**Linear track for a collaborative robot arm**

**Who needs it**
- Small manufacturers and integrators whose arm reaches one station but must serve a long bench: gluing, tending, packing.
- They order from our catalogue and install it themselves. About 150 a year, mid-priced: cost matters, but not above smooth running.

**What it must do**
- Carry the arm level along 2,000 mm of working travel at 1,000 mm/s, reaching that speed within 0.3 s.
- Carry up to 930 N (a 64 kg arm with 30 kg of work) and a tipping moment of 1,000 N m in any direction, emergency stops included.
- Return to a taught position within ±0.1 mm.
- Let an operator teach positions by pushing the carriage from either end, with the drive following. Full response at no more than 25 N.
- Stop safely at the ends of travel from full speed, even without power.

**Limits**
- At most 3,050 mm long and 900 mm wide, drive included.
- Arm's mounting face at most 150 mm above the base.
- At most 110 kg without the arm.

**Must fit**
- Arm base: four M8 screws on a 132 mm circle, and two 8 mm pins 120 mm apart. Heavier arms come with their own adapter.
- Arm cable, 12 mm in diameter, which travels with the arm.
- Customer's base of 40 or 45 mm series aluminium framing, with M8 fixings.
- A separate control box on 230 V single phase. Arm and box are not part of this product.

**Surroundings**
- Indoor workshop with dust, chips and drips of adhesive.
- Regreasing without dismantling the track.

**How we make things**
- Our shop machines, bends sheet and assembles. Regular suppliers cast, forge, mould, extrude, print, weld, grind, coat and make springs and circuit boards; motion and electrical parts come from distributors.

# The design

**1. What the loads ask for**

- The moving parts weigh about 14 kg (estimate), so 108 kg moves with the heaviest arm. The motor's rotor adds about 5 kg as felt at the carriage, and I round up to 115 kg.
- Full speed in 0.3 s is 3.3 m/s². With 100 N allowed for friction, that needs 115 × 3.3 + 100 = 480 N.
- Tipping governs the guides. The 930 N of weight hardly matters beside 1,000 N m.

**2. Two rails, four blocks**

- One ball rail would carry the moment on tracks about 20 mm apart: 1,000 / 0.02 = 50 kN, or 25 kN on each of two blocks. That is too much for a compact guide.
- Two rails 220 mm apart, each with blocks 260 mm apart, bring the worst block to about 3.35 kN. This is with the moment on the diagonal, plus a quarter of the weight and the arm's 78 mm offset. A size 20 block is rated at roughly 10 kN.
- Length follows: 2,000 mm of work, 100 mm of overrun, 420 mm over the saddles and 40 mm of buffers give a 2,560 mm profile and 2,758 mm over the end caps. Blocks 600 mm apart would make it 3,098 mm, over the limit.

**3. Keeping the plate low and the track light**

- A ball rail on top of a 75 mm profile gives 19 + 75 + 28 + 19 = 141 mm for foot, profile, block and plate. That leaves 9 mm for saddle, belt clamp and seal.
- So the rail sits inside the profile, 27 mm above its underside, and the saddle's 30 mm neck leaves through a 32 mm slot. The plate's top comes to 130.5 mm.
- A continuous 19 mm aluminium base, 508 mm wide, would weigh about 72 kg. Five feet at 604 mm pitch weigh about 13 kg. Each has M8 holes at both framing pitches.
- Between feet, the worst rail load of 5.0 kN bends the profile by 5,010 × 604³ / (48 × 69,000 × 1.4 × 10⁶) = 0.24 mm, taken as a simple span. The neighbouring spans reduce this. The stress is 5,010 × 604 / 4 × 45 / (1.4 × 10⁶) = 24 MPa, against 170 MPa at yield.

**4. Driving both sides from one motor**

- A 25 mm ball screw, 22 mm at its root and 2.6 m long, fixed at one end and supported at the other, whirls at about 620 rpm. With a 25 mm lead it would need 2,400 rpm. A rack would leave greased teeth open to chips.
- Each rail therefore gets a steel-corded S5M belt, 40 mm wide, on a 26-tooth pulley: 130 mm a turn, 460 rpm at full speed.
- Driving only one rail would twist the carriage with 1,450 × 0.11 = 160 N m. A short cross shaft with two jaw couplings drives the second pulley.

| Item | Needed | Given |
|---|---|---|
| Thrust, rated | 480 N | 2.8 N m × 5 × 0.9 / 0.0207 m = about 610 N |
| Gearhead, at peak | 30 N m | 50 N m |
| Main coupling | 30 N m | 60 N m; its clamp's grip on the plain 16 mm shaft is to be tested |
| Cross coupling | 15 N m | 21 N m; the grip of its smaller clamps needs the same test |
| 16 mm shaft end | 30 N m | 37 MPa in shear, about 55 MPa at its fillet; C45 endures roughly 150 MPa in reversed torsion |

- The drive limits the peak to 30 N m, or 1,450 N at the carriage. Each belt is tensioned to about 725 N in each run. That equals its half of the peak, so neither run goes slack wherever the carriage stands.
- Each belt is open, with eight teeth clamped in each saddle. The lower run returns through a closed chamber in the profile. The idler's fork has 9 mm of take-up, drawn by one M8 screw.
- Motor and gearhead stand crosswise, in line with the shaft. The track is then 774 mm wide over feet and motor, and needs no bevel gear with its extra play.

**5. Shutting out chips and glue**

- A stainless band, 47 × 0.1 mm, lies on magnet strips over each slot. Rollers lift it 6 mm through each saddle, and hoods with felt wipers lay it down again.
- A plugged 22 mm hole in each profile's outer wall reaches both grease nipples.

**6. Following a hand**

- Pushing the bare carriage would mean back-driving the gearhead. Instead, each end of the plate carries a full-width paddle on two shoulder screws, with 2 mm of travel.
- A 4.4 N/mm spring presses on a load cell: 9 N at rest and 18 N when the paddle meets the plate, which is the overload stop.
- The bushes have enough play for the paddle to tilt, so one hand at one end also works. It moves the paddle's middle by only 2 × 124 / (124 + 157) = 0.88 mm before that end meets the plate, so the signal rises by 0.88 × 4.4 = 3.9 N, less than half of what a central push can give.
- Our instructions therefore set the drive to respond fully at a rise of 3 N, which is 12 N on the load cell. That takes 12 N at the middle and 12 × 124 / (124 + 136) = 5.7 N at a paddle cap, plus the friction in the bushes. A central push is then harder to dose, between 9 and 12 N. The signal an end push gives is to be measured.
- An amplifier sits in a pocket under the plate.

**7. Ends of travel**

- Two inductive switches see a steel vane 2,012 mm apart, 45 and 43 mm before the buffers. Stopping in 43 mm takes 11.6 m/s², or about 1,340 N, just under the peak. With the heaviest arm that leaves almost nothing for the drive's reaction time, so an emergency stop may run into the buffers. Before release, the profiles must grow at each end by 1 mm per millisecond of reaction time.
- Without power, four polyurethane buffers at each end take the blow: ½ × 115 × 1² = 57 J. Giving half of their 20 mm, they stop it at 1² / (2 × 0.01) = 50 m/s². The heaviest arm with its work then pulls with 94 × 50 = 4,700 N, and tips with over 1,000 N m once its centre of gravity is 0.21 m above the buffers.
- Before release, hydraulic shock absorbers with a longer stroke must replace them, outside the profiles, as they are too thick to fit between belt and band. The profiles must also grow by the added stroke, which is to be worked out for the pose in which that arm's weight and the stop together tip most. The model below still has the buffers and the short profiles.
- The axis lies level, so the motor has no brake.

**8. Cables between the rails**

- The gap between the profiles is 134 mm and the chain is 81 mm wide, so it adds no width. Its fixed end is near mid-travel, which lets 25 links serve the whole stroke.
- Split grips hold the arm's cable and the 5 mm signal cable at both ends of the chain.
- The chain bends the arm's cable to a radius of 75 mm, 6.25 times its diameter. Moving cables commonly need 7.5 to 10 times, or 90 to 120 mm. Before release, the arm's maker must confirm 75 mm for this cable, or the chain needs a larger radius and will stand higher.

**9. Processes at 150 a year**

- **Extruded 6063:** profiles (about 770 m a year), clamps, coupling housing, and one section for drive and tension housings. Grooves and screw ways come free; ends and seats are machined.
- **Milled 6061:** feet, carriage plate, caps, forks, flanges. Most holes run along one axis, for few set-ups. The 6061 saddles are extruded first, with stock on the faces that set their height.
- **Turned C45:** shafts and axles, ground where bearings sit.
- **Moulded:** saddle ends and plugs, 1,200 of each a year, and the shaft cover's two like halves. Hoods and covers have draft.
- **Printed PA12:** paddle caps and side cover, which have undercuts or small numbers.
- **Laser-cut and bent sheet:** tray, shelf, chain brackets, vane, socket panel. The amplifier's cover is cut the same way but stays flat.
- **Bought:** motor, gearhead, couplings, guides, bearings, belts, chain, switches, load cells, buffers.

**10. Assembly and service**

1. Build each linear unit complete, with its belts slack.
2. Clamp the far unit to all five feet. Add the cross shaft and the near unit, clamped at the second foot only.
3. Screw on the plate, tight on the far saddles and snug on the near ones.
4. Run the carriage to each other foot and clamp the near unit there, so that the carriage sets the rails parallel. Then tighten the near saddles.
5. Tension the belts, now that the plate ties the saddles, and clamp the cross shaft's hubs.
6. Add covers, gearhead, motor, tray, chain, cables and arm.

For service, the tension screws are behind plugs in the end caps, and the band is renewed from the caps.

**11. Check against the brief**

| Target | Verdict |
|---|---|
| 2,000 mm travel | Met; 2,100 mm between buffers. How level the arm stays isn't shown: the profiles bend by up to 0.24 mm, and the flatness needed of the customer's base is to be worked out |
| 1,000 mm/s within 0.3 s | Met by calculation, at rated thrust |
| 930 N and 1,000 N m | Guides and profile hold by calculation; saddles, rail clamps and belt clamps to be tested. An emergency stop at 11.6 m/s² pulls the heaviest arm and its work with 94 × 11.6 = 1,090 N, which makes 1,000 N m at 0.92 m above the guides, and sooner if the arm reaches out; the stop, and the profiles with it, must be lengthened for such poses |
| ±0.1 mm | To be tested; each arcminute of gearhead play is 0.006 mm |
| Push of 25 N at most | Met by calculation, with 12 N at the paddle's middle and about 6 N at its ends; the signal from an end push is to be measured |
| Safe stop without power | Missed with the heaviest arm; buffers should give about half their length, which is too short a stop. Their replacement is to be tested |
| 3,050 × 900 mm | Met as drawn; about 2,765 × 774 mm with the chain's bend at the far buffer. The longer profiles must keep within the 285 mm that is left |
| Face at 150 mm | Met; 130.5 mm |
| 110 kg | Met as drawn, on an estimate of 85 to 95 kg; to be weighed. Up to 285 mm more of profile and rail adds about 5 kg, and the shock absorbers come on top, so the longer track's mass must be added up anew |
| Arm, cable and framing | Arm and framing met: M8 on 132 mm, pins 120 mm apart, M8 holes at 40 and 45 mm. The cable fits the chain, but its bend radius is open |
| Control box on 230 V | Met; the servo motor is wound for 230 V |
| Dust and drips | To be tested |
| Regreasing | Met, through the plugs |
| Mid price | Not costed |

Trade-offs I accept:
- The shock absorbers may need renewing after a full-speed hit with the heaviest arm.
- A central push below 9 N gives no signal.
- The chain stands 90 mm above the plate on one side of the arm and limits low reaches there. Its upper run is about 1.1 m long near home and will sag.
- Setting the rails parallel takes time, and must be repeated if the near unit is changed.

design.py (build123d, millimetres) builds the pieces and their assembly, and ends with product, the parts list, where each made piece names the folder of its shop programs. Its other words: bodies: what moves as one, the first standing still; joins: how the copies of a body hold; joints: a tree, each at 0 in the pose drawn; stops: copies that meet at the end of a range; loops: pins that close a linkage; couples: gears, screws, belts and cables; springs: their two ends; cables: drawn only; order: each copy with the way it comes from, and how far; show: about six seconds of the product at work; stands: false if it is held, hung or bolted down; mounted: what a wall, door or bench holds; bends: pressed aside as the other moves; carries: the load of its use; yearly: how many are made in a year; spec: the ratings, loads, sizes and flows of such a product; drives: what moves each axis; tools: tool points with their payload; unit: two parts of one bought reducer or screw; tolerances: datums, sizes and fits that matter, by piece. Part 1 of 4:

FILE: design.py
"""Seventh-axis track for a collaborative arm: two belt-driven linear units on five feet, under one carriage plate.

X runs along the track from the drive shaft, Y across it toward the motor, Z up from the floor.
The pieces of a linear unit have z = 0 at the underside of its profile."""

import math
from collections import namedtuple

from build123d import *


RIGHT, LEFT, FAR, NEAR, UP, DOWN = (1, 0, 0), (-1, 0, 0), (0, 1, 0), (0, -1, 0), (0, 0, 1), (0, 0, -1)
BOTH = (-1, 1)
ON, UNDER = (Align.CENTER, Align.CENTER, Align.MIN), (Align.CENTER, Align.CENTER, Align.MAX)
PITCH = {3: 0.5, 4: 0.7, 5: 0.8, 6: 1, 8: 1.25, 12: 1.5}
CLEAR = {3: 3.4, 4: 4.5, 5: 5.5, 6: 6.6, 8: 9}
LEAD_IN = 0.5
SPIGOT_PLAY = 0.05

# Feet and rail clamps
FOOT_L, FOOT_W, FOOT_T, FOOT_R = 508, 102, 19, 20
FOOT_FIRST, FOOT_PITCH, FEET = 107, 604, 5
FOOT_X = [FOOT_FIRST + k * FOOT_PITCH for k in range(FEET)]
ANCHOR_Y = 208
ANCHOR_GROUP = [(-22.5, 22.5), (20, 20), (22.5, -22.5), (-20, -20)]  # one diagonal suits 45-series framing, the other 40-series
TRAY_SCREW = (40.5, 27)
CLAMP_L, CLAMP_W, CLAMP_H, CLAMP_SCREW_X = 78, 20, 16, 30

# Linear unit
UNIT_W, UNIT_H, UNIT_Y = 86, 75, 110
SIDE = UNIT_W / 2
DRIVE_L, PROFILE_L, TENSION_L = 66, 2560, 86
PROFILE_X = DRIVE_L / 2
PROFILE_END = PROFILE_X + PROFILE_L
TRACK_END = PROFILE_END + TENSION_L
GROOVE_Z, GROOVE_H, GROOVE_DEEP = 9, 4, 4
SLOT_W, LIP_Z, RAIL_Z = 32, 69, 27
MAGNET_W, MAGNET_H, MAGNET_Y = 5, 2, 20.5
RETURN_W, RETURN_H, RETURN_Z = 46, 15, 12.5  # chamber for the belt's return run
WINDOW_W, WINDOW_H, WINDOW_R = 59, 49, 4  # room for the pulleys in both housings
PORTS = [(s * y, z) for y, z in ((33, 10.5), (36, 64)) for s in BOTH]
END_DOWELS = [(s * 26.5, 4.5) for s in BOTH]
DOWEL_SEAT, DOWEL_SLOT_L, DOWEL_SLOT_W = 7, 6, 4.03  # in a housing, one dowel has a reamed hole and the other a slot
AXIS_Z = UNIT_H / 2
SHAFT_Z = FOOT_T + AXIS_Z
PLUG_X, PLUG_Z, PLUG_HOLE, PLUG_D, PLUG_WALL = (150, 2200), 42, 22, 27, 6
FAR_PLUG_SIDES, NEAR_PLUG_SIDES = (-1, 1), (-1, -1)  # the far unit is greased through its outer wall, clear of vane and chain
PLUG_SHANK, PLUG_OVER, PLUG_BARB = 8.5, 0.5, 0.25
BUFFER_D, BUFFER_L, BUFFER_Y, BUFFER_Z = 12, 20, 8, 68  # a pair in each housing, between belt and band

# End cap and band stretcher
CAP_L, CAP_H, CAP_EDGE, CAP_SCREW_SUNK, TENSION_SCREW_SUNK = 23, 85, 2, 10, 15
NOTCH_X, NOTCH_W, NOTCH_Z, NOTCH_R = 10, 57, 64, 3.5
CAP_SLOT = (52, 4, 75.5)  # length, height, z
STRETCHER_T, STRETCHER_W, STRETCHER_H, STRETCHER_R, STRETCHER_GAP = 11, 56, 20, 4, 1.5
STRETCHER_SLOT = (51, 3)
STRETCHER_SCREW_Y, STRETCHER_SCREW_Z, PULL_SCREW_SUNK = 19, 5.5, 4.5
BAND_W, BAND_T, BAND_LIFT, BAND_R = 47, 0.1, 6, 20  # stretched only until it lies flat, at about 10 N

# Ball guide, size 20 with low flanged blocks
GUIDE_L, GUIDE_W, GUIDE_H, GUIDE_PITCH, GUIDE_HOLES, GUIDE_SUNK = 2500, 20, 15.5, 60, 42, 8.5
GUIDE_SEAT_Y = GUIDE_W / 2 + 0.15
GUIDE_POSITION = 0.5  # the zone for each of the rail's taps in the profile: half of the screw's play, the rest being the rail's
GUIDE_X = [(k - (GUIDE_HOLES - 1) / 2) * GUIDE_PITCH for k in range(GUIDE_HOLES)]
BLOCK_L, BLOCK_W, BLOCK_H, BLOCK_FLANGE, BLOCK_SCREW, NIPPLE_Z = 69, 59, 28, 9, (16, 24.5), 22

# Saddles
SADDLE_L, SADDLE_X, SADDLE_TOP, HEAD_Z = 160, 130, 92.5, 76
SADDLE_Z = RAIL_Z + BLOCK_H
SADDLE_BODY_W, SADDLE_BODY_TOP, NECK_W, CHANNEL_W, CHANNEL_TOP = 60, 68, 30, 41, 63.5
TUNNEL = (49, 3, 82)  # the band's way through the saddle: width, height, z
SADDLE_SCREWS = [(x, y) for x in (-53, 0, 53) for y in (-30, 30)]
SADDLE_SIDE_TAP = (36, 84)
SADDLE_DOWEL = (26.5, 30)
END_L, END_WALL, END_SCREW, END_SCREW_SEAT = 29, 2, (37.5, 86.5), 2.5
ROLLER_D, ROLLER_L, ROLLER_BORE, ROLLER_PIN, ROLLER_PIN_L, ROLLER_PIN_PLAY = 5, 48, 3.1, 3, 81, 0.2
ROLLER_X, ROLLER_Z = ROLLER_PIN / 2, UNIT_H + BAND_LIFT - ROLLER_D / 2  # the pin lies against the saddle's end face
ROLLER_RELIEF_DEEP, ROLLER_RELIEF_W, ROLLER_RELIEF_Z = 2, 8, 75.5  # the roller's room in each end of the saddle
WIPER_T, WIPER_H = 3, 10
HOLDER_L, HOLDER_T, HOLDER_X, HOLDER_SCREW, BELT_PLATE_T, BELT_SCREW_X = 44, 8, 57.5, (12, 25), 2, 10
HOLDER_TEETH, BELT_PLATE_HOLE, BELT_SCREW_L, BELT_SCREW_TIP = 8, 4, 12, 1.5
HOLDER_GROOVE_W, HOLDER_GROOVE_R = 3.3, 1.5  # for the S5M tooth

# Belt drive: S5M belt, 26 teeth, 130 mm a turn
BELT_PITCH, TEETH, BELT_W, BELT_BACK, TOOTH_W, TOOTH_H = 5, 26, 40, 1.5, 3.25, 1.9
PULLEY_GROOVE_H, FLANK_R, LAND_R, FLOOR_R = 1.77, 3.31, 0.55, 0.4  # the standard S5M pulley groove
PULLEY_D, PULLEY_W, IDLER_X = 40.4, 42, 2620
BELT_Z = AXIS_Z + PULLEY_D / 2
COLLAR_L, COLLAR_D, COLLAR_NOSE, COLLAR_HUB, COLLAR_RIM, COLLAR_RIM_T = 8, 27, 1, 33, 47, 2
SHAFT_D, SHAFT_HALF, STUB_D, STUB_IN, STUB_OUT, STUB_FILLET = 20, 45, 16, 73, 100, 1.2
SEAT_OVER, SLIP_UNDER = 0.01, 0.02  # k5 under the bearings and the keyed pulley, g6 beyond the circlips
KEY_W, KEY_L, KEY_DEEP, KEYWAY_TO = 6, 32, 3.5, 12.8  # DIN 6885 A
CLIP_GROOVE, CLIP_WIDTH, CLIP_T = 19, 1.3, 1.2  # DIN 471
BEARINGS = {6001: (12, 17.1, 28, 8), 6002: (15, 20.4, 32, 9), 6004: (20, 27, 42, 12), 6005: (25, 32, 47, 12)}  # bore, inner ring, outside, width
BEARING_Y = PULLEY_W / 2 + COLLAR_L
BEARING_OUT = BEARING_Y + BEARINGS[6004][3]
FLANGE_W, FLANGE_CORNER, FLANGE_T, MOTOR_FLANGE_T, FLANGE_BORE = 62, 4, 10, 17, 35
FLANGE_SCREW, COVER_SCREW_Z = (24.5, 17.5), 7
FORK_FRONT, FORK_ROOT, FORK_BACK, FORK_GAP, FORK_PLAY = -14, 26, 50, 44.4, 0.5  # the idler has 0.4 of end play
AXLE_D, AXLE_L = 12, 58

# Couplings: outside, hub length, gap between the hubs, clamp screw, its offset, its seat
Coupling = namedtuple("Coupling", "d hub gap screw offset seat")
CROSS, MAIN, INPUT = Coupling(40, 17, 16, 5, 14, 6), Coupling(55, 20, 18, 6, 20, 8), Coupling(36, 24, 0, 5, 12.5, 7)
CROSS_Y = UNIT_Y - STUB_IN - CROSS.gap / 2
CROSS_SHAFT_L = 2 * CROSS_Y - CROSS.gap
MAIN_Y = UNIT_Y + STUB_OUT + MAIN.gap / 2

# Adapter, gearhead and motor
DRIVE_W, DRIVE_CORNER, ADAPTER_T, LANTERN_L, LANTERN_W, LANTERN_CORNER = 90, 3, 16, 66, 86, 20
LANTERN_BORE, TIE_R, SPIGOT_H, M5_SUNK = 60, 35, 2, 6
ADAPTER_Y = UNIT_Y + SIDE + MOTOR_FLANGE_T
GEARHEAD_Y = ADAPTER_Y + 2 * ADAPTER_T + LANTERN_L
GEAR_PILOT, GEAR_PILOT_DEEP, GEAR_CIRCLE, GEAR_SHAFT, GEAR_FLANGE = 80, 4, 100, 20, 10  # 90 mm servo gearhead face
RING_Z, RING_L, GEARHEAD_L = 48, 15, 112
SUN, PLANET, PLANETS, PLANET_PIN, INPUT_Z = 18, 27, 3, 8, 82  # module 1
RING = SUN + 2 * PLANET
RATIO = 1 + RING / SUN
MOTOR_Y = GEARHEAD_Y + GEARHEAD_L
MOTOR_W, MOTOR_L, ENCODER_L, MOTOR_FLANGE = 72, 112, 28, 8
MOTOR_PILOT, MOTOR_CIRCLE, MOTOR_SHAFT = 60, 75, 14  # IEC 60072 F75 flange
CONNECTOR_X, CONNECTOR_Z, CONNECTOR_L = 60, 95, 105

# Covers
COVER_WALL, COVER_PLAY, SIDE_COVER_W, SIDE_COVER_H = 3, 0.2, 70, 19
SHAFT_COVER_L, SHAFT_COVER_TOP = 2 * (UNIT_Y - SIDE) - 0.6, 39

# Carriage
CARRIAGE_X = 478
HOME_STOP = PROFILE_X + BUFFER_L + SADDLE_X + SADDLE_L / 2
STROKE = PROFILE_L - 2 * (HOME_STOP - PROFILE_X)  # 2,000 mm of work and 50 mm of overrun at each end
TRAVEL = [HOME_STOP - CARRIAGE_X, HOME_STOP + STROKE - CARRIAGE_X]
PLATE_L, PLATE_W, PLATE_T, M8_SUNK = 420, 315, 19, 9
PLATE_Z = FOOT_T + SADDLE_TOP
PLATE_TOP = PLATE_Z + PLATE_T
NOSE, NOSE_Y, NOSE_R = 12, 72, 10
PADDLE_W, PADDLE_TRAVEL, PADDLE_GUIDE_Y, SHOULDER_D, SHOULDER_L, BUSH_D, BUSH_L = 26, 2, 124, 8, 20, 11, 10
PADDLE_CAP_Y, PADDLE_CAP_L, PADDLE_CAP_W, PADDLE_CAP_TOP, PADDLE_CAP_SKIRT, PADDLE_CAP_SUNK = 136, 37, 56, 29, 9, 4
CELL_POCKET, CELL_D, CELL_H, PAD_T, SPRING_D, SPRING_WIRE, SPRING_L, SPRING_FREE = 23, 12.7, 8, 3, 10, 1.2, 20, 22
CELL_X = PLATE_L / 2 + NOSE - CELL_POCKET
SPRING_X = CELL_X + CELL_H + PAD_T
BAY_X, BAY_L, BAY_W, BAY_DEEP, BAY_R, BAY_RELIEF = 70, 110, 60, 10, 7, 2  # pocket for the amplifier
BOARD_X, BOARD_L, BOARD_W, BOARD_T, BOARD_SCREW = 77, 66, 50, 1.6, (28.5, 20.5)
BAY_RELIEFS = [(BOARD_L + 6, 30), (46, BOARD_W + 6)]  # they leave a land under each corner of the board
BAY_COVER, BAY_COVER_T, BAY_SCREW = (132, 82), 1.5, (60, 35)
TONGUE_X, TONGUE_Y, TONGUE_SCREWS = 199, 15, [(-175, 10), (-90, -10), (175, 10)]  # the cover also keeps the leads in their way
WIRE_WAY_W, WIRE_WAY_DEEP, WELL_X, WELL_L, WELL_DEEP, GLAND = 8, 5, 181, 28, 14, (28, -18)
VANE_X, VANE_Y, VANE_L, VANE_H, VANE_FOOT, VANE_T, VANE_SCREW = -60, 47, 80, 55, 19, 2, (30, 12)

# Switches, on the inner face of the far unit: the vane reaches them 2,012 mm apart, 45 and 43 mm before the buffers
SWITCH_X = (215, 2293)
SWITCH_L, SWITCH_W, SWITCH_T, SWITCH_Z, SWITCH_FACE, SWITCH_SCREW = 32, 20, 8, 45, 7, (6, 5.5)
SWITCH_BRACKET, SWITCH_BRACKET_Z, SWITCH_SLOT_X, SWITCH_SLOT_L, SWITCH_SLOT_Z = (36, 34, 8), 51, 9, 12, 61

# Cable chain; its length serves the whole stroke from a fixed end in the middle
LINKS, LINK_PITCH, LINK_H, LINK_W, LINK_WALL, LINK_PIN, LINK_PLAY, CHAIN_R = 25, 56, 50, 81, 4, 12, 0.3, 75
LINK_BEND = 44
CHAIN_FIXED_X, CHAIN_MOVING_X, CHAIN_END_L, CHAIN_END_T, CHAIN_SCREW = 1500, 182, 47, 4, (38, 22)
TRAY_X, TRAY_L, TRAY_W, TRAY_H, TRAY_T = 1955, 1410, 87, 25, 1.5
CHAIN_LOW = FOOT_T + TRAY_T + LINK_H / 2 + LINK_PLAY
CHAIN_HIGH = CHAIN_LOW + 2 * CHAIN_R
SHELF_X, SHELF_L, SHELF_W, SHELF_H, SHELF_T = 122, 136, 88, 34, 2
SHELF_Z = CHAIN_HIGH - LINK_H / 2 - LINK_PLAY - SHELF_T
BRACKET_X, BRACKET_L, BRACKET_FOOT, BRACKET_H, BRACKET_T, BRACKET_R = 68, 100, 57, 75, 3, 16
BRACKET_SCREW, BRACKET_BOLT_Z = (32, 36), 60
PANEL_X, PANEL_W, PANEL_FOOT, PANEL_H, PANEL_T = 1258, 80, 28, 56, 3
SOCKETS = [(-1, 24, 16), (-28, 24, 12), (27, 20, 12), (27, 43, 12)]  # y, z, thread: arm, paddles, home switch, limit switch

# Cables and what holds them
ARM_CABLE, TRUNK, SWITCH_LEAD, CABLE_Y, CABLE_SQUEEZE = 12, 5, 4, 12, 0.4
GRIP_L, GRIP_W, GRIP_H, GRIP_BOLT_Y, GRIP_SHELF_X, GRIP_TRAY_X = 16, 60, 12, 24, 95, 1425
SHELF_NOTCH_X, SHELF_NOTCH_W, SHELF_NOTCH_R = GRIP_SHELF_X - GRIP_L / 2 - 1, 56, 5  # the shelf's floor begins at the grip
CLIP_X, CLIP_SIZE, CLIP_AXIS, SWITCH_LEAD_Z = (400, 850, 1300, 1520, 1850, 2200), 12, 3.5, 43
EARTH_X, EARTH_D, LUG_T, LUG_L = 300, 4, 1, 20

# The arm on the plate, a UR5e: four M8 on a 132 circle and two 8 mm pins; tool flange ISO 9409-1-50-4-M6
ARM_X, ARM_CIRCLE, ARM_PIN_Y, ARM_FOOT = -78, 132, 60, 14
ARM_PIN_HOLE, ARM_PIN_SLOT, ARM_PIN_DEEP = 8.05, 10, 8  # its base has a hole for one pin and a slot for the other
SHOULDER_Z, UPPER_ARM, FOREARM, SHOULDER_OUT, ELBOW_BACK, WRIST_OUT, WRIST_STEP, FLANGE_STEP = 162.5, 425, 392, 138, 131, 126, 100, 100
ArmJoint = namedtuple("ArmJoint", "r output branch seal")
LARGE, SMALL, WRIST_1 = ArmJoint(59, 63.5, 65.5, 9), ArmJoint(38, 48, 47, 5), ArmJoint(38, 74, 47, 5)
ELBOW_L, ELBOW_R, UPPER_TUBE_R, FOREARM_TUBE_R = 78, 51, 40, 34
ARM_POSE = (-2.5, 138.5, 109.5, -161, -90, 180)
DISPENSER_X, NOZZLE_Z = 90, -180


# ---------------------------------------------------------------- outlines and holes

def four(x, y):
    return [(-x, -y), (x, -y), (x, y), (-x, y)]


def ring_of(radius, count=4, first=45):
    turns = [math.radians(first + 360 * k / count) for k in range(count)]
    return [(radius * math.cos(a), radius * math.sin(a)) for a in turns]


def rounded_box(w, h, r, x=0, y=0):
    return [(x + u, y + v, r) for u, v in four(w / 2, h / 2)]


def octagon(w, corner, r=0):
    a, b = w / 2, w / 2 - corner
    return symmetric([(b, -a, r), (a, -b, r), (a, b, r), (b, a, r)])


def symmetric(half):
    return [*half, *[(-p[0], *p[1:]) for p in reversed(half)]]


def outline(corners, plane=Plane.XY, voids=(), r=0):
    """A sketch from corners (u, v) or (u, v, radius), less its voids; r rounds the corners that name no radius."""
    with BuildSketch(plane) as sketch:
        Polygon(*[p[:2] for p in corners], align=None)
        for p in corners:
            if radius := p[2] if len(p) > 2 else r:
                fillet(sketch.vertices().sort_by_distance((*p[:2], 0))[0], radius)
        for void in voids:
            add(outline(void), mode=Mode.SUBTRACT)
    return sketch.sketch


def half_section(corners):
    """Corners (radius, z), to be revolved about Z."""
    return outline(corners, Plane.XZ)


# Like holes: their mouths, the way in, diameter, depth at that diameter, "drill", "tap" or "ream", and a counterbore (diameter, depth)
Holes = namedtuple("Holes", "at along d depth kind blind sunk", defaults=("drill", False, None))


def pilot(holes):
    """Diameter and full depth of the drill that goes first."""
    d = {"drill": holes.d, "ream": holes.d - 0.2, "tap": round(holes.d - PITCH.get(holes.d, 0) + 0.01, 1)}[holes.kind]
    beyond = {"drill": 0, "ream": 0.5, "tap": 2 * PITCH.get(holes.d, 0)}[holes.kind]
    return d, holes.depth + beyond * holes.blind


def drill(table):
    """Cuts the holes of a table into the part that is being built."""
    for holes in table:
        d, depth = pilot(holes)
        with BuildPart() as hole:
            barrel(holes.d, 0, holes.depth)
            if holes.sunk:
                barrel(holes.sunk[0], 0, holes.sunk[1])
            if holes.blind:
                barrel(d, 0, depth)
                with Locations((0, 0, depth)):
                    Cone(d / 2, 0, 0.3 * d, align=ON)
        with Locations(*[Plane(p, z_dir=holes.along) for p in holes.at]):
            add(hole.part, mode=Mode.SUBTRACT)


def barrel(d, z0, z1, mode=Mode.ADD):
    with Locations((0, 0, min(z0, z1))):
        Cylinder(d / 2, abs(z1 - z0), align=ON, mode=mode)


def bore(d, z0, z1):
    barrel(d, z0, z1, Mode.SUBTRACT)


def block(x0, x1, y0, y1, z0, z1, mode=Mode.ADD):
    with Locations(((x0 + x1) / 2, (y0 + y1) / 2, (z0 + z1) / 2)):
        Box(abs(x1 - x0), abs(y1 - y0), abs(z1 - z0), mode=mode)


def rims(part, d, *heights):
    """The round edges of that diameter, at those heights along Z if any are given."""
    edges = [e for e in part.edges().filter_by(GeomType.CIRCLE) if abs(2 * e.radius - d) < 0.002]
    return [e for e in edges if not heights or any(abs(e.arc_center.Z - z) < 0.002 for z in heights)]


# ---------------------------------------------------------------- feet and clamps

FOOT_OUTLINE = rounded_box(FOOT_W, FOOT_L, FOOT_R)
CLAMP_Y = [(unit * UNIT_Y + side * (SIDE + CLAMP_W / 2), side) for unit in (1, -1) for side in (unit, -unit)]
FOOT_HOLES = [
    Holes([(x, k * ANCHOR_Y + y, FOOT_T) for k in (-1, 0, 1) for x, y in ANCHOR_GROUP], DOWN, CLEAR[8], FOOT_T, sunk=(15, M8_SUNK)),
    Holes([(s * CLAMP_SCREW_X, y, FOOT_T) for y, _ in CLAMP_Y for s in BOTH], DOWN, 8, FOOT_T, "tap"),
    Holes([(x, y, FOOT_T) for x, y in four(*TRAY_SCREW)], DOWN, 4, 9, "tap", True),
]


def make_foot():
    with BuildPart() as part:
        extrude(outline(FOOT_OUTLINE), FOOT_T)
        drill(FOOT_HOLES)
    return part.part


# The clamp stands on its heel, so that its screws draw the nose down into the profile's groove.
CLAMP_NOSE = -CLAMP_W / 2 - GROOVE_DEEP + 0.5
CLAMP_SECTION = [(-CLAMP_W / 2, 1), (5.5, 1), (6.5, 0), (CLAMP_W / 2, 0), (CLAMP_W / 2, CLAMP_H, 1.5), (-CLAMP_W / 2, CLAMP_H),
                 (-CLAMP_W / 2, GROOVE_Z + GROOVE_H - 0.5), (CLAMP_NOSE, GROOVE_Z + GROOVE_H - 0.5), (CLAMP_NOSE, GROOVE_Z), (-CLAMP_W / 2, GROOVE_Z)]
CLAMP_SUNK = 8
CLAMP_HOLES = [Holes([(s * CLAMP_SCREW_X, 0, CLAMP_H) for s in BOTH], DOWN, CLEAR[8], CLAMP_H, sunk=(14, CLAMP_SUNK))]


def make_rail_clamp():
    with BuildPart() as part:
        extrude(outline(CLAMP_SECTION, Plane.YZ, r=0.5), CLAMP_L / 2, both=True)
        drill(CLAMP_HOLES)
    return part.part


# ---------------------------------------------------------------- profile, housings and end caps

SHOULDER = [(SIDE, 66), (SIDE - 1.5, 66), (SIDE - 1.5, 68), (SIDE, 68), (SIDE - 2, 73, 2), (25, UNIT_H, 0)]
PROFILE_SECTION = symmetric([
    (SIDE, 0, 1.5), (SIDE, GROOVE_Z), (SIDE - GROOVE_DEEP, GROOVE_Z), (SIDE - GROOVE_DEEP, GROOVE_Z + GROOVE_H), (SIDE, GROOVE_Z + GROOVE_H), *SHOULDER,
    (MAGNET_Y + MAGNET_W / 2, UNIT_H), (MAGNET_Y + MAGNET_W / 2, UNIT_H - MAGNET_H), (MAGNET_Y - MAGNET_W / 2, UNIT_H - MAGNET_H), (MAGNET_Y - MAGNET_W / 2, UNIT_H),
    (SLOT_W / 2, UNIT_H), (SLOT_W / 2, LIP_Z), (31, LIP_Z, 1), (31, 59, 2), (37, 55, 2), (37, 19, 2), (28, 19, 2), (28, RAIL_Z, 2),
    (15, RAIL_Z), (13, RAIL_Z + 2), (GUIDE_SEAT_Y, RAIL_Z + 2), (GUIDE_SEAT_Y, RAIL_Z)])  # seat of the ball rail
PROFILE_VOIDS = [rounded_box(RETURN_W, RETURN_H, 2, y=RETURN_Z)]
PROFILE_HOLES = [
    Holes([(PROFILE_L / 2 + x, 0, RAIL_Z) for x in GUIDE_X], DOWN, 5, RAIL_Z - RETURN_Z - RETURN_H / 2, "tap"),
    *[Holes([(x, y, z) for y, z in PORTS], way, 5, 14, "tap", True) for x, way in ((0, RIGHT), (PROFILE_L, LEFT))],
    *[Holes([(x, y, z) for y, z in END_DOWELS], way, 4, 6, "ream", True) for x, way in ((0, RIGHT), (PROFILE_L, LEFT))],
]
SWITCH_HOLES = [Holes([(x - PROFILE_X + s * SWITCH_SLOT_X, -SIDE, SWITCH_SLOT_Z) for x in SWITCH_X for s in BOTH], FAR, 4, 12, "tap"),
                Holes([(EARTH_X - PROFILE_X, -SIDE, SWITCH_SLOT_Z)], FAR, 5, 12, "tap")]


def plug_holes(sides):
    return [Holes([(x, s * SIDE, PLUG_Z)], (0, -s, 0), PLUG_HOLE, PLUG_WALL) for x, s in zip(PLUG_X, sides)]


NEAR_PROFILE_HOLES = PROFILE_HOLES + plug_holes(NEAR_PLUG_SIDES)
FAR_PROFILE_HOLES = PROFILE_HOLES + plug_holes(FAR_PLUG_SIDES) + SWITCH_HOLES


def make_rail_profile(holes=NEAR_PROFILE_HOLES):
    with BuildPart() as part:
        extrude(outline(PROFILE_SECTION, Plane.YZ, PROFILE_VOIDS, 0.5), PROFILE_L, dir=RIGHT)
        drill(holes)
    return part.part


def make_switch_rail_profile():
    return make_rail_profile(FAR_PROFILE_HOLES)


HOUSING_OUTLINE = symmetric([(SIDE, 0, 1.5), *SHOULDER])


def housing_section():
    """One extrusion gives the drive housings and the tension housings."""
    with BuildSketch() as sketch:
        add(outline(HOUSING_OUTLINE, voids=[rounded_box(WINDOW_W, WINDOW_H, WINDOW_R, y=AXIS_Z)], r=0.5))
        with Locations(*PORTS):
            Circle(CLEAR[5] / 2, mode=Mode.SUBTRACT)
    return sketch.sketch


def joint_face_holes(x):
    """The holes in a housing's face toward the profile: two for the buffers and one for the dowel that locates it."""
    return [Holes([(x, s * BUFFER_Y, BUFFER_Z) for s in BOTH], LEFT, 4, 12, "tap", True), Holes([(x, *END_DOWELS[0])], LEFT, 4, DOWEL_SEAT, "ream", True)]


def dowel_slot(x):
    """The second dowel only keeps the housing from turning; its slot takes up the error in the dowels' spacing."""
    with BuildSketch(Plane.YZ.offset(x)) as sketch:
        with Locations(END_DOWELS[1]):
            SlotOverall(DOWEL_SLOT_L, DOWEL_SLOT_W)
    return sketch.sketch


FLANGE_TAPS = [Holes([(x, s * SIDE, AXIS_Z + z) for x, z in four(*FLANGE_SCREW)], (0, -s, 0), 5, SIDE - WINDOW_W / 2, "tap") for s in BOTH]


def make_drive_housing():
    seat = BEARINGS[6004][2]
    with BuildPart() as part:
        extrude(Plane.YZ * housing_section(), DRIVE_L / 2, both=True)
        with Locations(Plane((0, 0, AXIS_Z), z_dir=FAR)):
            bore(seat, -SIDE, SIDE)  # H7
        chamfer([e for e in rims(part, seat) if abs(e.arc_center.Y) > SIDE - 1], LEAD_IN)
        drill(FLANGE_TAPS + joint_face_holes(DRIVE_L / 2))
        extrude(dowel_slot(DRIVE_L / 2), DOWEL_SEAT, dir=LEFT, mode=Mode.SUBTRACT)
    return part.part


def make_tension_housing():
    with BuildPart() as part:
        extrude(Plane.YZ * housing_section(), TENSION_L / 2, both=True)
        drill(joint_face_holes(TENSION_L / 2))
        extrude(dowel_slot(TENSION_L / 2), DOWEL_SEAT, dir=LEFT, mode=Mode.SUBTRACT)
    return part.part


CAP_OUTLINE = symmetric([(SIDE, 0, 4), (SIDE, 73, 20), (SIDE - 5, CAP_H, 6)])
CAP_NOTCH = rounded_box(NOTCH_W, 26, NOTCH_R, y=NOTCH_Z + 13)
CAP_HOLES = [
    Holes([(CAP_L, y, z) for y, z in PORTS], LEFT, CLEAR[5], CAP_L, sunk=(9, CAP_SCREW_SUNK)),
    Holes([(CAP_L, 0, AXIS_Z)], LEFT, CLEAR[8], CAP_L, sunk=(PLUG_HOLE, TENSION_SCREW_SUNK)),
    Holes([(NOTCH_X, 0, NOTCH_Z + STRETCHER_SCREW_Z)], LEFT, 4, NOTCH_X, "tap"),
]


def make_end_cap():
    with BuildPart() as part:
        extrude(outline(CAP_OUTLINE, Plane.YZ), CAP_L, dir=RIGHT)
        fillet(part.faces().sort_by(Axis.X)[-1].edges(), CAP_EDGE)
        extrude(outline(CAP_NOTCH, Plane.YZ.offset(NOTCH_X)), CAP_L, dir=RIGHT, mode=Mode.SUBTRACT)
        with BuildSketch(Plane.YZ):
            with Locations((0, CAP_SLOT[2])):
                SlotOverall(*CAP_SLOT[:2])
        extrude(amount=NOTCH_X, mode=Mode.SUBTRACT)
        drill(CAP_HOLES)
    return part.part


# Two screws pinch the band in the slot, two jack the stretcher off the cap, and the middle one locks it.
STRETCHER_OUTLINE = rounded_box(STRETCHER_W, STRETCHER_H, STRETCHER_R, y=STRETCHER_H / 2)
STRETCHER_SLOT_Z = UNIT_H - NOTCH_Z + STRETCHER_SLOT[1] / 2
STRETCHER_HOLES = [
    Holes([(STRETCHER_T, 0, STRETCHER_SCREW_Z)], LEFT, CLEAR[4], STRETCHER_T, sunk=(7.5, PULL_SCREW_SUNK)),
    Holes([(STRETCHER_T, s * STRETCHER_SCREW_Y, STRETCHER_SCREW_Z) for s in BOTH], LEFT, 5, STRETCHER_T, "tap"),
    Holes([(STRETCHER_T / 2, s * STRETCHER_SCREW_Y, STRETCHER_H) for s in BOTH], DOWN, 5, STRETCHER_H - STRETCHER_SLOT_Z - STRETCHER_SLOT[1] / 2, "tap"),
]


def make_band_stretcher():
    with BuildPart() as part:
        extrude(outline(STRETCHER_OUTLINE, Plane.YZ), STRETCHER_T, dir=RIGHT)
        with BuildSketch(Plane.YZ):
            with Locations((0, STRETCHER_SLOT_Z)):
                SlotOverall(*STRETCHER_SLOT)
        extrude(amount=STRETCHER_T, mode=Mode.SUBTRACT)
        drill(STRETCHER_HOLES)
    return part.part


def make_plug():
    """Closes the grease holes and the tension screw; its soft barb springs out behind the profile's wall, and is squeezed in an end cap."""
    shank, head = (PLUG_HOLE + PLUG_OVER) / 2, PLUG_D / 2
    with BuildPart() as part:
        revolve(half_section([(0, 0), (shank - 1.5, 0, 0.6), (shank - 1.3, -PLUG_SHANK), (shank - 0.5, -PLUG_SHANK),
                              (shank + PLUG_BARB, -PLUG_WALL - 0.5), (shank, -PLUG_WALL), (shank, 0), (head, 0), (head - 0.3, 1.6, 1), (0, 1.6)]), Axis.Z)
    return part.part


def make_buffer():
    with BuildPart() as part:
        barrel(BUFFER_D, 0, BUFFER_L)
        fillet(rims(part, BUFFER_D, BUFFER_L), 1.5)
        barrel(4, -10, 0)
    return part.part


def make_magnet_strip():
    with BuildPart() as part:
        extrude(outline(rounded_box(MAGNET_W - 0.2, MAGNET_H, 0.5, y=-MAGNET_H / 2), Plane.YZ), PROFILE_L, dir=RIGHT)
    return part.part


def make_cover_band():
    """Flat spring strip, drawn as it flexes over the rollers of both saddles."""
    high, low, past = SADDLE_L / 2 + ROLLER_X + 3, SADDLE_L / 2 + END_L - END_WALL - WIPER_T - 3, CAP_L - 2
    line = [(-PROFILE_X - past, 0)]
    for middle in (CARRIAGE_X - SADDLE_X, CARRIAGE_X + SADDLE_X):
        line += [(middle - low, 0), (middle - high, BAND_LIFT), (middle + high, BAND_LIFT), (middle + low, 0)]
    line.append((TRACK_END + past, 0))
    under = [(x, z, BAND_R * (0 < k < len(line) - 1)) for k, (x, z) in enumerate(line)]
    with BuildPart() as part:
        extrude(outline([*under, *[(x, z + BAND_T, r) for x, z, r in reversed(under)]], Plane.XZ), BAND_W / 2, both=True)
    return part.part


# ---------------------------------------------------------------- ball guides and saddles

def guide_section(play=0):
    w, h = GUIDE_W / 2 + play, GUIDE_H + play
    return symmetric([(w - 0.7, 0), (w, 0.7), (w, 5), (w - 2.5, 7.5), (w - 2.5, 9.5 - play), (w, 12 - play), (w, h - 1.5), (w - 1.5, h)])


def make_guide_rail():
    with BuildPart() as part:
        extrude(outline(guide_section(), Plane.YZ), GUIDE_L / 2, both=True)
        drill([Holes([(x, 0, GUIDE_H) for x in GUIDE_X], DOWN, 6, GUIDE_H, sunk=(9.5, GUIDE_SUNK))])
    return part.part


def make_ball_block():
    with BuildPart() as part:
        block(-BLOCK_L / 2, BLOCK_L / 2, -20, 20, 6, BLOCK_H - 0.5)
        block(-24, 24, -BLOCK_W / 2, BLOCK_W / 2, BLOCK_H - BLOCK_FLANGE, BLOCK_H)
        extrude(outline(guide_section(0.05), Plane.YZ), BLOCK_L, both=True, mode=Mode.SUBTRACT)
        drill([Holes([(x, y, BLOCK_H) for x, y in four(*BLOCK_SCREW)], DOWN, CLEAR[5], BLOCK_FLANGE), Holes([(-BLOCK_L / 2, 0, NIPPLE_Z)], RIGHT, 6, 7)])
    return part.part


def make_grease_nipple():
    with BuildPart() as part:
        barrel(6, -5, 0)
        Box(9, 9, 11, align=ON)
        with Locations(Plane((0, 0, 6.5), z_dir=RIGHT)):
            barrel(4.5, 0, 11)
            with Locations((0, 0, 11)):
                Sphere(3.25)
    return part.part


def saddle_section(stock=0):
    """The extrusion has stock on the faces for the ball block and for the plate."""
    return symmetric([(CHANNEL_W / 2, CHANNEL_TOP, 1), (CHANNEL_W / 2, SADDLE_Z - stock, stock), (SADDLE_BODY_W / 2, SADDLE_Z - stock, stock),
                      (SADDLE_BODY_W / 2, SADDLE_BODY_TOP, 1), (NECK_W / 2, SADDLE_BODY_TOP, 1), (NECK_W / 2, HEAD_Z, 1),
                      (SIDE, HEAD_Z, 1), (SIDE, SADDLE_TOP + stock, stock)])


SADDLE_VOIDS = [rounded_box(*TUNNEL[:2], 0.8, y=TUNNEL[2])]
SADDLE_HOLES = [
    Holes([(x, y, SADDLE_TOP) for x, y in SADDLE_SCREWS], DOWN, 8, SADDLE_TOP - HEAD_Z, "tap"),
    Holes([(s * SADDLE_DOWEL[0], s * SADDLE_DOWEL[1], SADDLE_TOP) for s in BOTH], DOWN, 6, 8, "ream", True),
    Holes([(HOLDER_X + s * BELT_SCREW_X, 0, SADDLE_TOP) for s in BOTH], DOWN, 6, SADDLE_TOP - CHANNEL_TOP, "tap", sunk=(7, 17)),
    Holes([(x, y, SADDLE_Z) for x, y in four(*BLOCK_SCREW)] + [(HOLDER_X + x, y, SADDLE_Z) for x, y in four(*HOLDER_SCREW)], UP, 5, SADDLE_BODY_TOP - SADDLE_Z, "tap"),
    *[Holes([(s * SADDLE_L / 2, k * END_SCREW[0], END_SCREW[1]) for k in BOTH], (-s, 0, 0), 3, 9, "tap", True) for s in BOTH],
    *[Holes([(k * SADDLE_SIDE_TAP[0], s * SIDE, SADDLE_SIDE_TAP[1]) for k in BOTH], (0, -s, 0), 4, 6, "tap", True) for s in BOTH],  # for accessories
]
ROLLER_RELIEF_X = [s * (SADDLE_L / 2 - ROLLER_RELIEF_DEEP + ROLLER_RELIEF_W / 2) for s in BOTH]


def make_saddle():
    with BuildPart() as part:
        extrude(outline(saddle_section(), Plane.YZ, SADDLE_VOIDS), SADDLE_L / 2, both=True)
        with BuildSketch(Plane.XY.offset(ROLLER_RELIEF_Z)):
            with Locations(*[(x, 0) for x in ROLLER_RELIEF_X]):
                SlotCenterToCenter(ROLLER_L, ROLLER_RELIEF_W, rotation=90)
        extrude(amount=SADDLE_TOP - ROLLER_RELIEF_Z, mode=Mode.SUBTRACT)
        drill(SADDLE_HOLES)
    return part.part


END_LOW, END_TOP, END_DRAFT = UNIT_H + 0.6, SADDLE_TOP - 0.3, 1


def saddle_end_body(inset=0):
    """The hood's outside or, set in by a wall, its room; both run on below the hood's open underside."""
    corners = symmetric([(SIDE - inset, END_LOW - 20), (SIDE - inset, END_TOP - inset, 3 - inset)])
    with BuildPart() as part:
        extrude(outline(corners, Plane.YZ), END_L - inset, taper=END_DRAFT)
    return part.part


def below_saddle_end():
    """What lies under the hood's drafted lower edge."""
    corners = [(0, 0), (END_L, 0), (END_L, END_LOW + END_L * math.tan(math.radians(END_DRAFT))), (0, END_LOW)]
    with BuildPart() as part:
        extrude(outline(corners, Plane.XZ), UNIT_W, both=True)
    return part.part


def make_saddle_end():
    """A hood that lays the band down again. The lift roller's pin lies on a floor between each rib and its side wall; the saddle closes the ribs' slots."""
    rib_y, seat_x, seat_z = ROLLER_L / 2 + 0.4, ROLLER_PIN + ROLLER_PIN_PLAY, ROLLER_Z - ROLLER_PIN / 2
    rise = (END_L - 1 - seat_x) * math.tan(math.radians(END_DRAFT))
    floor = [(0, END_LOW - 1), (END_L - 1, END_LOW - 1), (END_L - 1, seat_z + rise), (seat_x, seat_z), (0, seat_z)]
    with BuildPart() as part:
        add(saddle_end_body())
        add(saddle_end_body(END_WALL), mode=Mode.SUBTRACT)
        for s in BOTH:
            rib = [(0, s * rib_y), (END_L - 1, s * (rib_y - 0.3)), (END_L - 1, s * (rib_y + 1.5)), (0, s * (rib_y + 1.2))]
            extrude(outline(rib, Plane.XY.offset(END_LOW - 1)), END_TOP - END_LOW, dir=UP)
            extrude(outline(floor, Plane.XZ.offset(-s * (rib_y + 1))), SIDE - rib_y - END_WALL, dir=(0, s, 0))
            block(0, END_L - 1, s * END_SCREW[0], s * (SIDE - END_WALL), END_SCREW[1], END_TOP - END_WALL)
        with Locations(*[Plane((0, s * END_SCREW[0], END_SCREW[1]), z_dir=RIGHT) for s in BOTH]):
            Cone(4.2, 4.5, END_L - 1, align=ON)
            Cylinder(CLEAR[3] / 2, END_L, align=ON, mode=Mode.SUBTRACT)
            with Locations((0, 0, END_SCREW_SEAT)):
                Cone(3, 3.3, END_L - END_SCREW_SEAT, align=ON, mode=Mode.SUBTRACT)
        block(0, seat_x, -rib_y - 3, rib_y + 3, seat_z, seat_z + ROLLER_PIN + ROLLER_PIN_PLAY, Mode.SUBTRACT)
        add(below_saddle_end(), mode=Mode.SUBTRACT)
    return part.part


def make_lift_roller():
    with BuildPart() as part:
        Cylinder(ROLLER_D / 2, ROLLER_L)
        bore(ROLLER_BORE, -ROLLER_L / 2, ROLLER_L / 2)
    return part.part


def make_roller_pin():
    """Lies in the slots of both ribs, captive between the hood's side walls and against the saddle's end face."""
    return plain_pin(ROLLER_PIN, ROLLER_PIN_L)


def make_wiper():
    with BuildPart() as part:
        Box(BAND_W, WIPER_H, WIPER_T, align=ON)
    return part.part


HOLDER_OUTLINE = rounded_box(HOLDER_L, SADDLE_BODY_W, 2)
HOLDER_PAD_W, HOLDER_PAD_H = CHANNEL_W - 0.6, BELT_Z - SADDLE_Z
HOLDER_GROOVES = [(k - (HOLDER_TEETH - 1) / 2) * BELT_PITCH for k in range(HOLDER_TEETH)]
HOLDER_HOLES = [Holes([(x, y, 0) for x, y in four(*HOLDER_SCREW)], DOWN, CLEAR[5], HOLDER_T)]


def make_belt_holder():
    """Its grooves take the last eight teeth at one end of the S5M belt."""
    with BuildPart() as part:
        extrude(outline(HOLDER_OUTLINE), -HOLDER_T)
        Box(HOLDER_L, HOLDER_PAD_W, HOLDER_PAD_H, align=ON)
        with BuildSketch(Plane.XZ):
            with Locations(*[(x, HOLDER_PAD_H) for x in HOLDER_GROOVES]):
                RectangleRounded(HOLDER_GROOVE_W, 2 * TOOTH_H, HOLDER_GROOVE_R)
        extrude(amount=HOLDER_PAD_W / 2, both=True, mode=Mode.SUBTRACT)
        drill(HOLDER_HOLES)
    return part.part


BELT_PLATE_OUTLINE = rounded_box(HOLDER_L, BELT_W, 2)


def make_belt_plate():
    """Hardened strip, which presses the belt over its whole width. The points of its two screws sit in the holes, so that it can't wander."""
    with BuildPart() as part:
        extrude(outline(BELT_PLATE_OUTLINE), BELT_PLATE_T)
        with Locations(*[(s * BELT_SCREW_X, 0) for s in BOTH]):
            Hole(BELT_PLATE_HOLE / 2)
    return part.part


# ---------------------------------------------------------------- belt drive

def make_belt():
    with BuildPart() as part:
        with BuildSketch(Plane.XZ):
            SlotCenterToCenter(IDLER_X, PULLEY_D + 2 * BELT_BACK)
            SlotCenterToCenter(IDLER_X, PULLEY_D, mode=Mode.SUBTRACT)
        extrude(amount=BELT_W / 2, both=True)
    return part.part


def pulley_groove():
    """Each flank is an arc about the opposite edge of the belt's tooth, on the pitch line."""
    pitch_r = TEETH * BELT_PITCH / (2 * math.pi)
    with BuildSketch() as sketch:
        with Locations((PULLEY_D / 2, 0)):
            Rectangle(2 * PULLEY_GROOVE_H, BELT_PITCH)
        for s in BOTH:
            with Locations((pitch_r, s * TOOTH_W / 2)):
                Circle(FLANK_R, mode=Mode.INTERSECT)
        fillet(sketch.vertices().group_by(Axis.X)[0], FLOOR_R)
    return sketch.sketch


def pulley_section():
    """Toothed bar for an S5M belt."""
    with BuildSketch() as sketch:
        Circle(PULLEY_D / 2)
        with PolarLocations(0, TEETH):
            add(pulley_groove(), mode=Mode.SUBTRACT)
        fillet([v for v in sketch.vertices() if math.hypot(v.X, v.Y) > PULLEY_D / 2 - 0.002], LAND_R)
    return sketch.sketch


def keyed_bore(part, z0, z1):
    bore(SHAFT_D, z0, z1)  # H7
    chamfer(rims(part, SHAFT_D), LEAD_IN)
    block(0, KEYWAY_TO, -KEY_W / 2, KEY_W / 2, z0, z1, Mode.SUBTRACT)


def make_drive_pulley():
    with BuildPart() as part:
        extrude(pulley_section(), PULLEY_W / 2, both=True)
        keyed_bore(part, -PULLEY_W / 2, PULLEY_W / 2)
    return part.part


def make_pulley_collar():
    """Spaces the pulley from a bearing; its rim guides the belt."""
    with BuildPart() as part:
        barrel(COLLAR_RIM, 0, COLLAR_RIM_T)
        barrel(COLLAR_HUB, 0, COLLAR_L - COLLAR_NOSE)
        barrel(COLLAR_D, 0, COLLAR_L)
        keyed_bore(part, 0, COLLAR_L)
    return part.part


def shaft_half(stub_end):
    """Half a pulley shaft from its middle outward: the seat of pulley and bearing, the circlip groove and, if it has one, the stub."""
    slip, seat, stub, c = (SHAFT_D - SLIP_UNDER) / 2, (SHAFT_D + SEAT_OVER) / 2, STUB_D / 2, LEAD_IN
    groove_end = BEARING_OUT + CLIP_WIDTH
    steps = [(seat, BEARING_OUT), (CLIP_GROOVE / 2, BEARING_OUT), (CLIP_GROOVE / 2, groove_end),
             (slip, groove_end), (slip, SHAFT_HALF - c), (slip - c, SHAFT_HALF)]
    return steps + ([(stub, SHAFT_HALF, STUB_FILLET), (stub, stub_end - c), (stub - c, stub_end), (0, stub_end)] if stub_end else [(0, SHAFT_HALF)])


def pulley_shaft(outer_stub):
    with BuildPart() as part:
        revolve(half_section([*[(p[0], -p[1], *p[2:]) for p in reversed(shaft_half(STUB_IN))], *shaft_half(outer_stub)]), Axis.Z)
        with BuildSketch(Plane.YZ.offset(SHAFT_D / 2 - KEY_DEEP)):
            SlotOverall(KEY_L, KEY_W, rotation=90)
        extrude(amount=KEY_W, mode=Mode.SUBTRACT)
    return part.part


def make_drive_shaft():
    return pulley_shaft(STUB_OUT)


def make_driven_shaft():
    return pulley_shaft(None)


def plain_pin(d, length):
    with BuildPart() as part:
        Cylinder(d / 2, length)
        chamfer(rims(part, d), LEAD_IN)
    return part.part


def make_intermediate_shaft():
    return plain_pin(STUB_D, CROSS_SHAFT_L)


def make_idler_axle():
    return plain_pin(AXLE_D - SLIP_UNDER, AXLE_L)  # g6


IDLER_SHOULDER, IDLER_SEAT = 24, BEARINGS[6001][2] - 0.02  # N7


def make_idler():
    with BuildPart() as part:
        extrude(pulley_section(), PULLEY_W / 2, both=True)
        bore(IDLER_SHOULDER, -PULLEY_W / 2, PULLEY_W / 2)
        for s in BOTH:
            bore(IDLER_SEAT, s * (PULLEY_W / 2 - BEARINGS[6001][3]), s * PULLEY_W / 2)
        chamfer(rims(part, IDLER_SEAT, -PULLEY_W / 2, PULLEY_W / 2), LEAD_IN)
    return part.part


FORK_W, FORK_H = WINDOW_W - FORK_PLAY, WINDOW_H - FORK_PLAY
FORK_OUTLINE = rounded_box(FORK_W, FORK_H, WINDOW_R)
AXLE_SCREW_Y = (FORK_W + FORK_GAP) / 4
FORK_HOLES = [
    Holes([(FORK_BACK, 0, 0)], LEFT, 8, FORK_BACK - FORK_ROOT, "tap"),
    Holes([(FORK_FRONT, AXLE_SCREW_Y, 0)], RIGHT, 3, -FORK_FRONT - AXLE_D / 2 + 0.5, "tap"),
    Holes([(0, FORK_W / 2, 0)], NEAR, AXLE_D, FORK_W, "ream"),
]


def make_tension_fork():
    """Its back meets the end cap before the tension screw's tip can reach the belt."""
    with BuildPart() as part:
        extrude(outline(FORK_OUTLINE, Plane.YZ.offset(FORK_FRONT)), FORK_BACK - FORK_FRONT)
        chamfer(part.faces().sort_by(Axis.X)[0].edges(), LEAD_IN)
        block(FORK_FRONT, FORK_ROOT, -FORK_GAP / 2, FORK_GAP / 2, -FORK_H, FORK_H, Mode.SUBTRACT)
        drill(FORK_HOLES)
    return part.part


FLANGE_OUTLINE = octagon(FLANGE_W, FLANGE_CORNER)
FLANGE_SPIGOT, FLANGE_SPIGOT_H = BEARINGS[6004][2] - SPIGOT_PLAY, 1.8
COVER_TAPS = [Holes([(s * FLANGE_W / 2, k * COVER_SCREW_Z, FLANGE_T / 2) for k in BOTH], (-s, 0, 0), 3, 8, "tap", True) for s in BOTH]


def flange_holes(thickness):
    return [Holes([(x, y, 0) for x, y in four(*FLANGE_SCREW)], UP, CLEAR[5], thickness)]


def flange(thickness, more_holes):
    """Its spigot enters the bearing seat and stops 0.2 short of the outer ring, so that a narrow housing can't pinch the bearings."""
    with BuildPart() as part:
        extrude(outline(FLANGE_OUTLINE), thickness)
        barrel(FLANGE_SPIGOT, -FLANGE_SPIGOT_H, 0)
        bore(FLANGE_BORE, -FLANGE_SPIGOT_H, thickness)
        chamfer(rims(part, FLANGE_SPIGOT, -FLANGE_SPIGOT_H) + rims(part, FLANGE_BORE, thickness), LEAD_IN)
        drill(flange_holes(thickness) + more_holes)
    return part.part


def make_bearing_flange():
    return flange(FLANGE_T, COVER_TAPS)


def make_motor_flange():
    return flange(MOTOR_FLANGE_T, [])


def make_side_cover():
    inside = FLANGE_W + 2 * COVER_PLAY
    with BuildPart() as part:
        extrude(outline(rounded_box(SIDE_COVER_W, SIDE_COVER_W - 2, 4)), SIDE_COVER_H)
        fillet(part.faces().sort_by(Axis.Z)[-1].edges(), 2.5)
        extrude(outline(rounded_box(inside, inside, 2)), SIDE_COVER_H - COVER_WALL, mode=Mode.SUBTRACT)
        drill([Holes([(SIDE_COVER_W / 2, s * COVER_SCREW_Z, FLANGE_T / 2) for s in BOTH], LEFT, CLEAR[3], 5)])
    return part.part


SHAFT_COVER_SIDE, COVER_DRAFT = FLANGE_W / 2 + COVER_PLAY + COVER_WALL, 0.01  # 1 in 100
SHAFT_COVER_HOLES = [Holes([(s * (SHAFT_COVER_SIDE + 0.5), k * (UNIT_Y - SIDE - FLANGE_T / 2), COVER_SCREW_Z) for k in BOTH], (-s, 0, 0), CLEAR[3], 4) for s in BOTH]


def drafted(half_width, z, r=0):
    return half_width - COVER_DRAFT * (z - COVER_SCREW_Z), z, r


def arch(inset):
    side, top = SHAFT_COVER_SIDE - inset, SHAFT_COVER_TOP - inset
    return symmetric([drafted(side, COVER_PLAY - inset), drafted(side, top - 4.5, 4 - inset), (15, top - 3.5, 6 + inset), (7, top, 6 - inset)])


def make_shaft_cover(holes=SHAFT_COVER_HOLES):
    """One of two like halves, which meet at the height of the shaft."""
    with BuildPart() as part:
        extrude(outline(arch(0), Plane.XZ, [arch(COVER_WALL)]), SHAFT_COVER_L, both=True)
        extrude(outline(symmetric([drafted(SHAFT_COVER_L / 2, z) for z in (0, SHAFT_COVER_TOP + 1)]), Plane.YZ), UNIT_W, both=True, mode=Mode.INTERSECT)
        drill(holes)
    return part.part


# ---------------------------------------------------------------- couplings, adapter, gearhead and motor

def sector(r0, r1, middle, width):
    with BuildSketch() as sketch:
        Circle(r1)
        Circle(r0, mode=Mode.SUBTRACT)
        Polygon((0, 0), *[ring_of(2 * r1, 1, middle + s * width / 2)[0] for s in BOTH], align=None, mode=Mode.INTERSECT)
    return sketch.sketch

def clamp_ring(size, shaft, z0, z1):
    """A hub that is slit on one side and drawn shut by a screw across the slit."""
    barrel(size.d, z0, z1)
    bore(shaft, z0, z1)
    block(0, size.d, -0.75, 0.75, z0, z1, Mode.SUBTRACT)
    with Locations(Plane((size.offset, 0, (z0 + z1) / 2), z_dir=FAR)):
        bore(size.screw, 0, size.d)
        bore(CLEAR[size.screw], -size.d, 0)
        bore(1.5 * size.screw + 2, -size.d, -size.seat)


def jaw_hub(size, shaft, side, first_jaw):
    """The origin is the middle of the coupling; the hub lies on that side of it."""
    with BuildPart() as part:
        clamp_ring(size, shaft, side * size.gap / 2, side * (size.gap / 2 + size.hub))
        for k in range(3):
            jaw = Plane.XY.offset(side * size.gap / 2) * sector(size.d / 4 + 1, size.d / 2, first_jaw + 120 * k, 36)
            extrude(jaw, size.gap - 1, dir=(0, 0, -side))
    return part.part


def spider(size, first_lobe):
    with BuildPart() as part:
        Cylinder(size.d / 4 + 0.8, size.gap)
        for k in range(6):
            extrude(sector(size.d / 5, size.d / 2, first_lobe + 60 * k, 24), size.gap / 2 - 1.5, both=True)
        bore(size.d / 3, -size.gap, size.gap)
    return part.part


def make_cross_hub():
    return jaw_hub(CROSS, STUB_D, -1, 60)


def make_cross_spider():
    return spider(CROSS, 30)


def make_shaft_hub():
    return jaw_hub(MAIN, STUB_D, -1, 30)


def make_gearhead_hub():
    return jaw_hub(MAIN, GEAR_SHAFT, 1, 90)


def make_main_spider():
    return spider(MAIN, 0)


DRIVE_OUTLINE = octagon(DRIVE_W, DRIVE_CORNER)
TIES = ring_of(TIE_R, first=0)
ADAPTER_BORE = 28
ADAPTER_HOLES = [
    Holes([(x, y, ADAPTER_T + SPIGOT_H) for x, y in four(*FLANGE_SCREW)], DOWN, CLEAR[5], ADAPTER_T + SPIGOT_H, sunk=(9.5, M5_SUNK + SPIGOT_H)),
    Holes([(x, y, ADAPTER_T) for x, y in TIES], DOWN, 5, ADAPTER_T, "tap"),
]


def make_adapter_plate():
    small, large = FLANGE_BORE - SPIGOT_PLAY, LANTERN_BORE - SPIGOT_PLAY
    with BuildPart() as part:
        extrude(outline(DRIVE_OUTLINE), ADAPTER_T)
        barrel(small, -SPIGOT_H, 0)
        barrel(large, ADAPTER_T, ADAPTER_T + SPIGOT_H)
        chamfer(rims(part, small, -SPIGOT_H) + rims(part, large, ADAPTER_T + SPIGOT_H), LEAD_IN)
        bore(ADAPTER_BORE, -SPIGOT_H, ADAPTER_T + SPIGOT_H)
        drill(ADAPTER_HOLES)
    return part.part


LANTERN_OUTLINE = octagon(LANTERN_W, LANTERN_CORNER, 3)
LANTERN_HOLES = [Holes([(MAIN.offset, -LANTERN_W / 2, s * (MAIN.gap + MAIN.hub) / 2) for s in BOTH], FAR, 10, 28)]  # for the key to the clamp screws


def lantern_section(bore_d=LANTERN_BORE):
    with BuildSketch() as sketch:
        add(outline(LANTERN_OUTLINE))
        Circle(bore_d / 2, mode=Mode.SUBTRACT)
        with Locations(*TIES):
            Circle(CLEAR[5] / 2, mode=Mode.SUBTRACT)
    return sketch.sketch


def make_coupling_housing():
    with BuildPart() as part:
        extrude(lantern_section(), LANTERN_L / 2, both=True)
        chamfer(rims(part, LANTERN_BORE), LEAD_IN)
        drill(LANTERN_HOLES)
    return part.part


GEARHEAD_PLATE_HOLES = [
    Holes([(x, y, ADAPTER_T - GEAR_PILOT_DEEP) for x, y in TIES], DOWN, CLEAR[5], ADAPTER_T - GEAR_PILOT_DEEP, sunk=(9, M5_SUNK)),
    Holes([(x, y, ADAPTER_T) for x, y in ring_of(GEAR_CIRCLE / 2)], DOWN, 6, ADAPTER_T, "tap"),
]


def make_gearhead_plate():
    spigot = LANTERN_BORE - SPIGOT_PLAY
    with BuildPart() as part:
        extrude(outline(DRIVE_OUTLINE), ADAPTER_T)
        barrel(spigot, -SPIGOT_H, 0)
        bore(GEAR_PILOT, ADAPTER_T - GEAR_PILOT_DEEP, ADAPTER_T)
        chamfer(rims(part, spigot, -SPIGOT_H) + rims(part, GEAR_PILOT, ADAPTER_T), LEAD_IN)
        bore(ADAPTER_BORE, -SPIGOT_H, ADAPTER_T)
        drill(GEARHEAD_PLATE_HOLES)
    return part.part


def gear_section(teeth, turn=0, tip=1, root=1.25, backlash=0.12):
    """Involute teeth of module 1 and 20 degrees; the first points along X, turned by so many degrees."""
    pitch_r = teeth / 2
    base_r = pitch_r * math.cos(math.radians(20))

    def involute(r):
        angle = math.acos(min(base_r / r, 1))
        return math.tan(angle) - angle

    def flank(k, side):
        radii = (pitch_r - root, pitch_r - 0.5, pitch_r, pitch_r + 0.5, pitch_r + tip)
        half = [math.degrees((math.pi / 2 - backlash) / teeth + involute(pitch_r) - involute(r)) for r in radii]
        return [ring_of(r, 1, turn + 360 * k / teeth + side * a)[0] for r, a in zip(radii, half)]

    return [p for k in range(teeth) for p in (*flank(k, -1), *reversed(flank(k, 1)))]


PLANET_AT = ring_of((SUN + PLANET) / 2, PLANETS, 0)
GEAR_BEARING_Z = (2, 22)


def make_gearhead_front():
    with BuildPart() as part:
        extrude(outline(DRIVE_OUTLINE), RING_Z)
        barrel(GEAR_PILOT - SPIGOT_PLAY, -3, 0)
        for x, y in four(DRIVE_W / 2, DRIVE_W / 2):
            extrude(outline(rounded_box(34, 34, 7, x, y), Plane.XY.offset(GEAR_FLANGE)), 33, mode=Mode.SUBTRACT)
        drill([Holes([(x, y, 0) for x, y in ring_of(GEAR_CIRCLE / 2)], UP, 7, RING_Z)])
        bore(BEARINGS[6005][0] + 0.2, -3, RING_Z)
        bore(BEARINGS[6005][2], GEAR_BEARING_Z[0], RING_Z)
        bore(66, RING_Z - 12, RING_Z)
    return part.part


def make_ring_gear():
    with BuildPart() as part:
        extrude(outline(DRIVE_OUTLINE, voids=[gear_section(RING, tip=1.25, root=0.8, backlash=-0.12)]), RING_L)
    return part.part


def make_gearhead_rear():
    with BuildPart() as part:
        extrude(outline(DRIVE_OUTLINE, Plane.XY.offset(RING_Z + RING_L)), GEARHEAD_L - RING_Z - RING_L)
        bore(15.1, 0, GEARHEAD_L)
        bore(44, INPUT_Z - 6, GEARHEAD_L)
        bore(MOTOR_PILOT, GEARHEAD_L - 3, GEARHEAD_L)
        drill([Holes([(x, y, GEARHEAD_L) for x, y in ring_of(MOTOR_CIRCLE / 2)], DOWN, 5, 15),
               Holes([(INPUT.offset, -DRIVE_W / 2, INPUT_Z + INPUT.hub / 2)], FAR, 11, 35)])
    return part.part
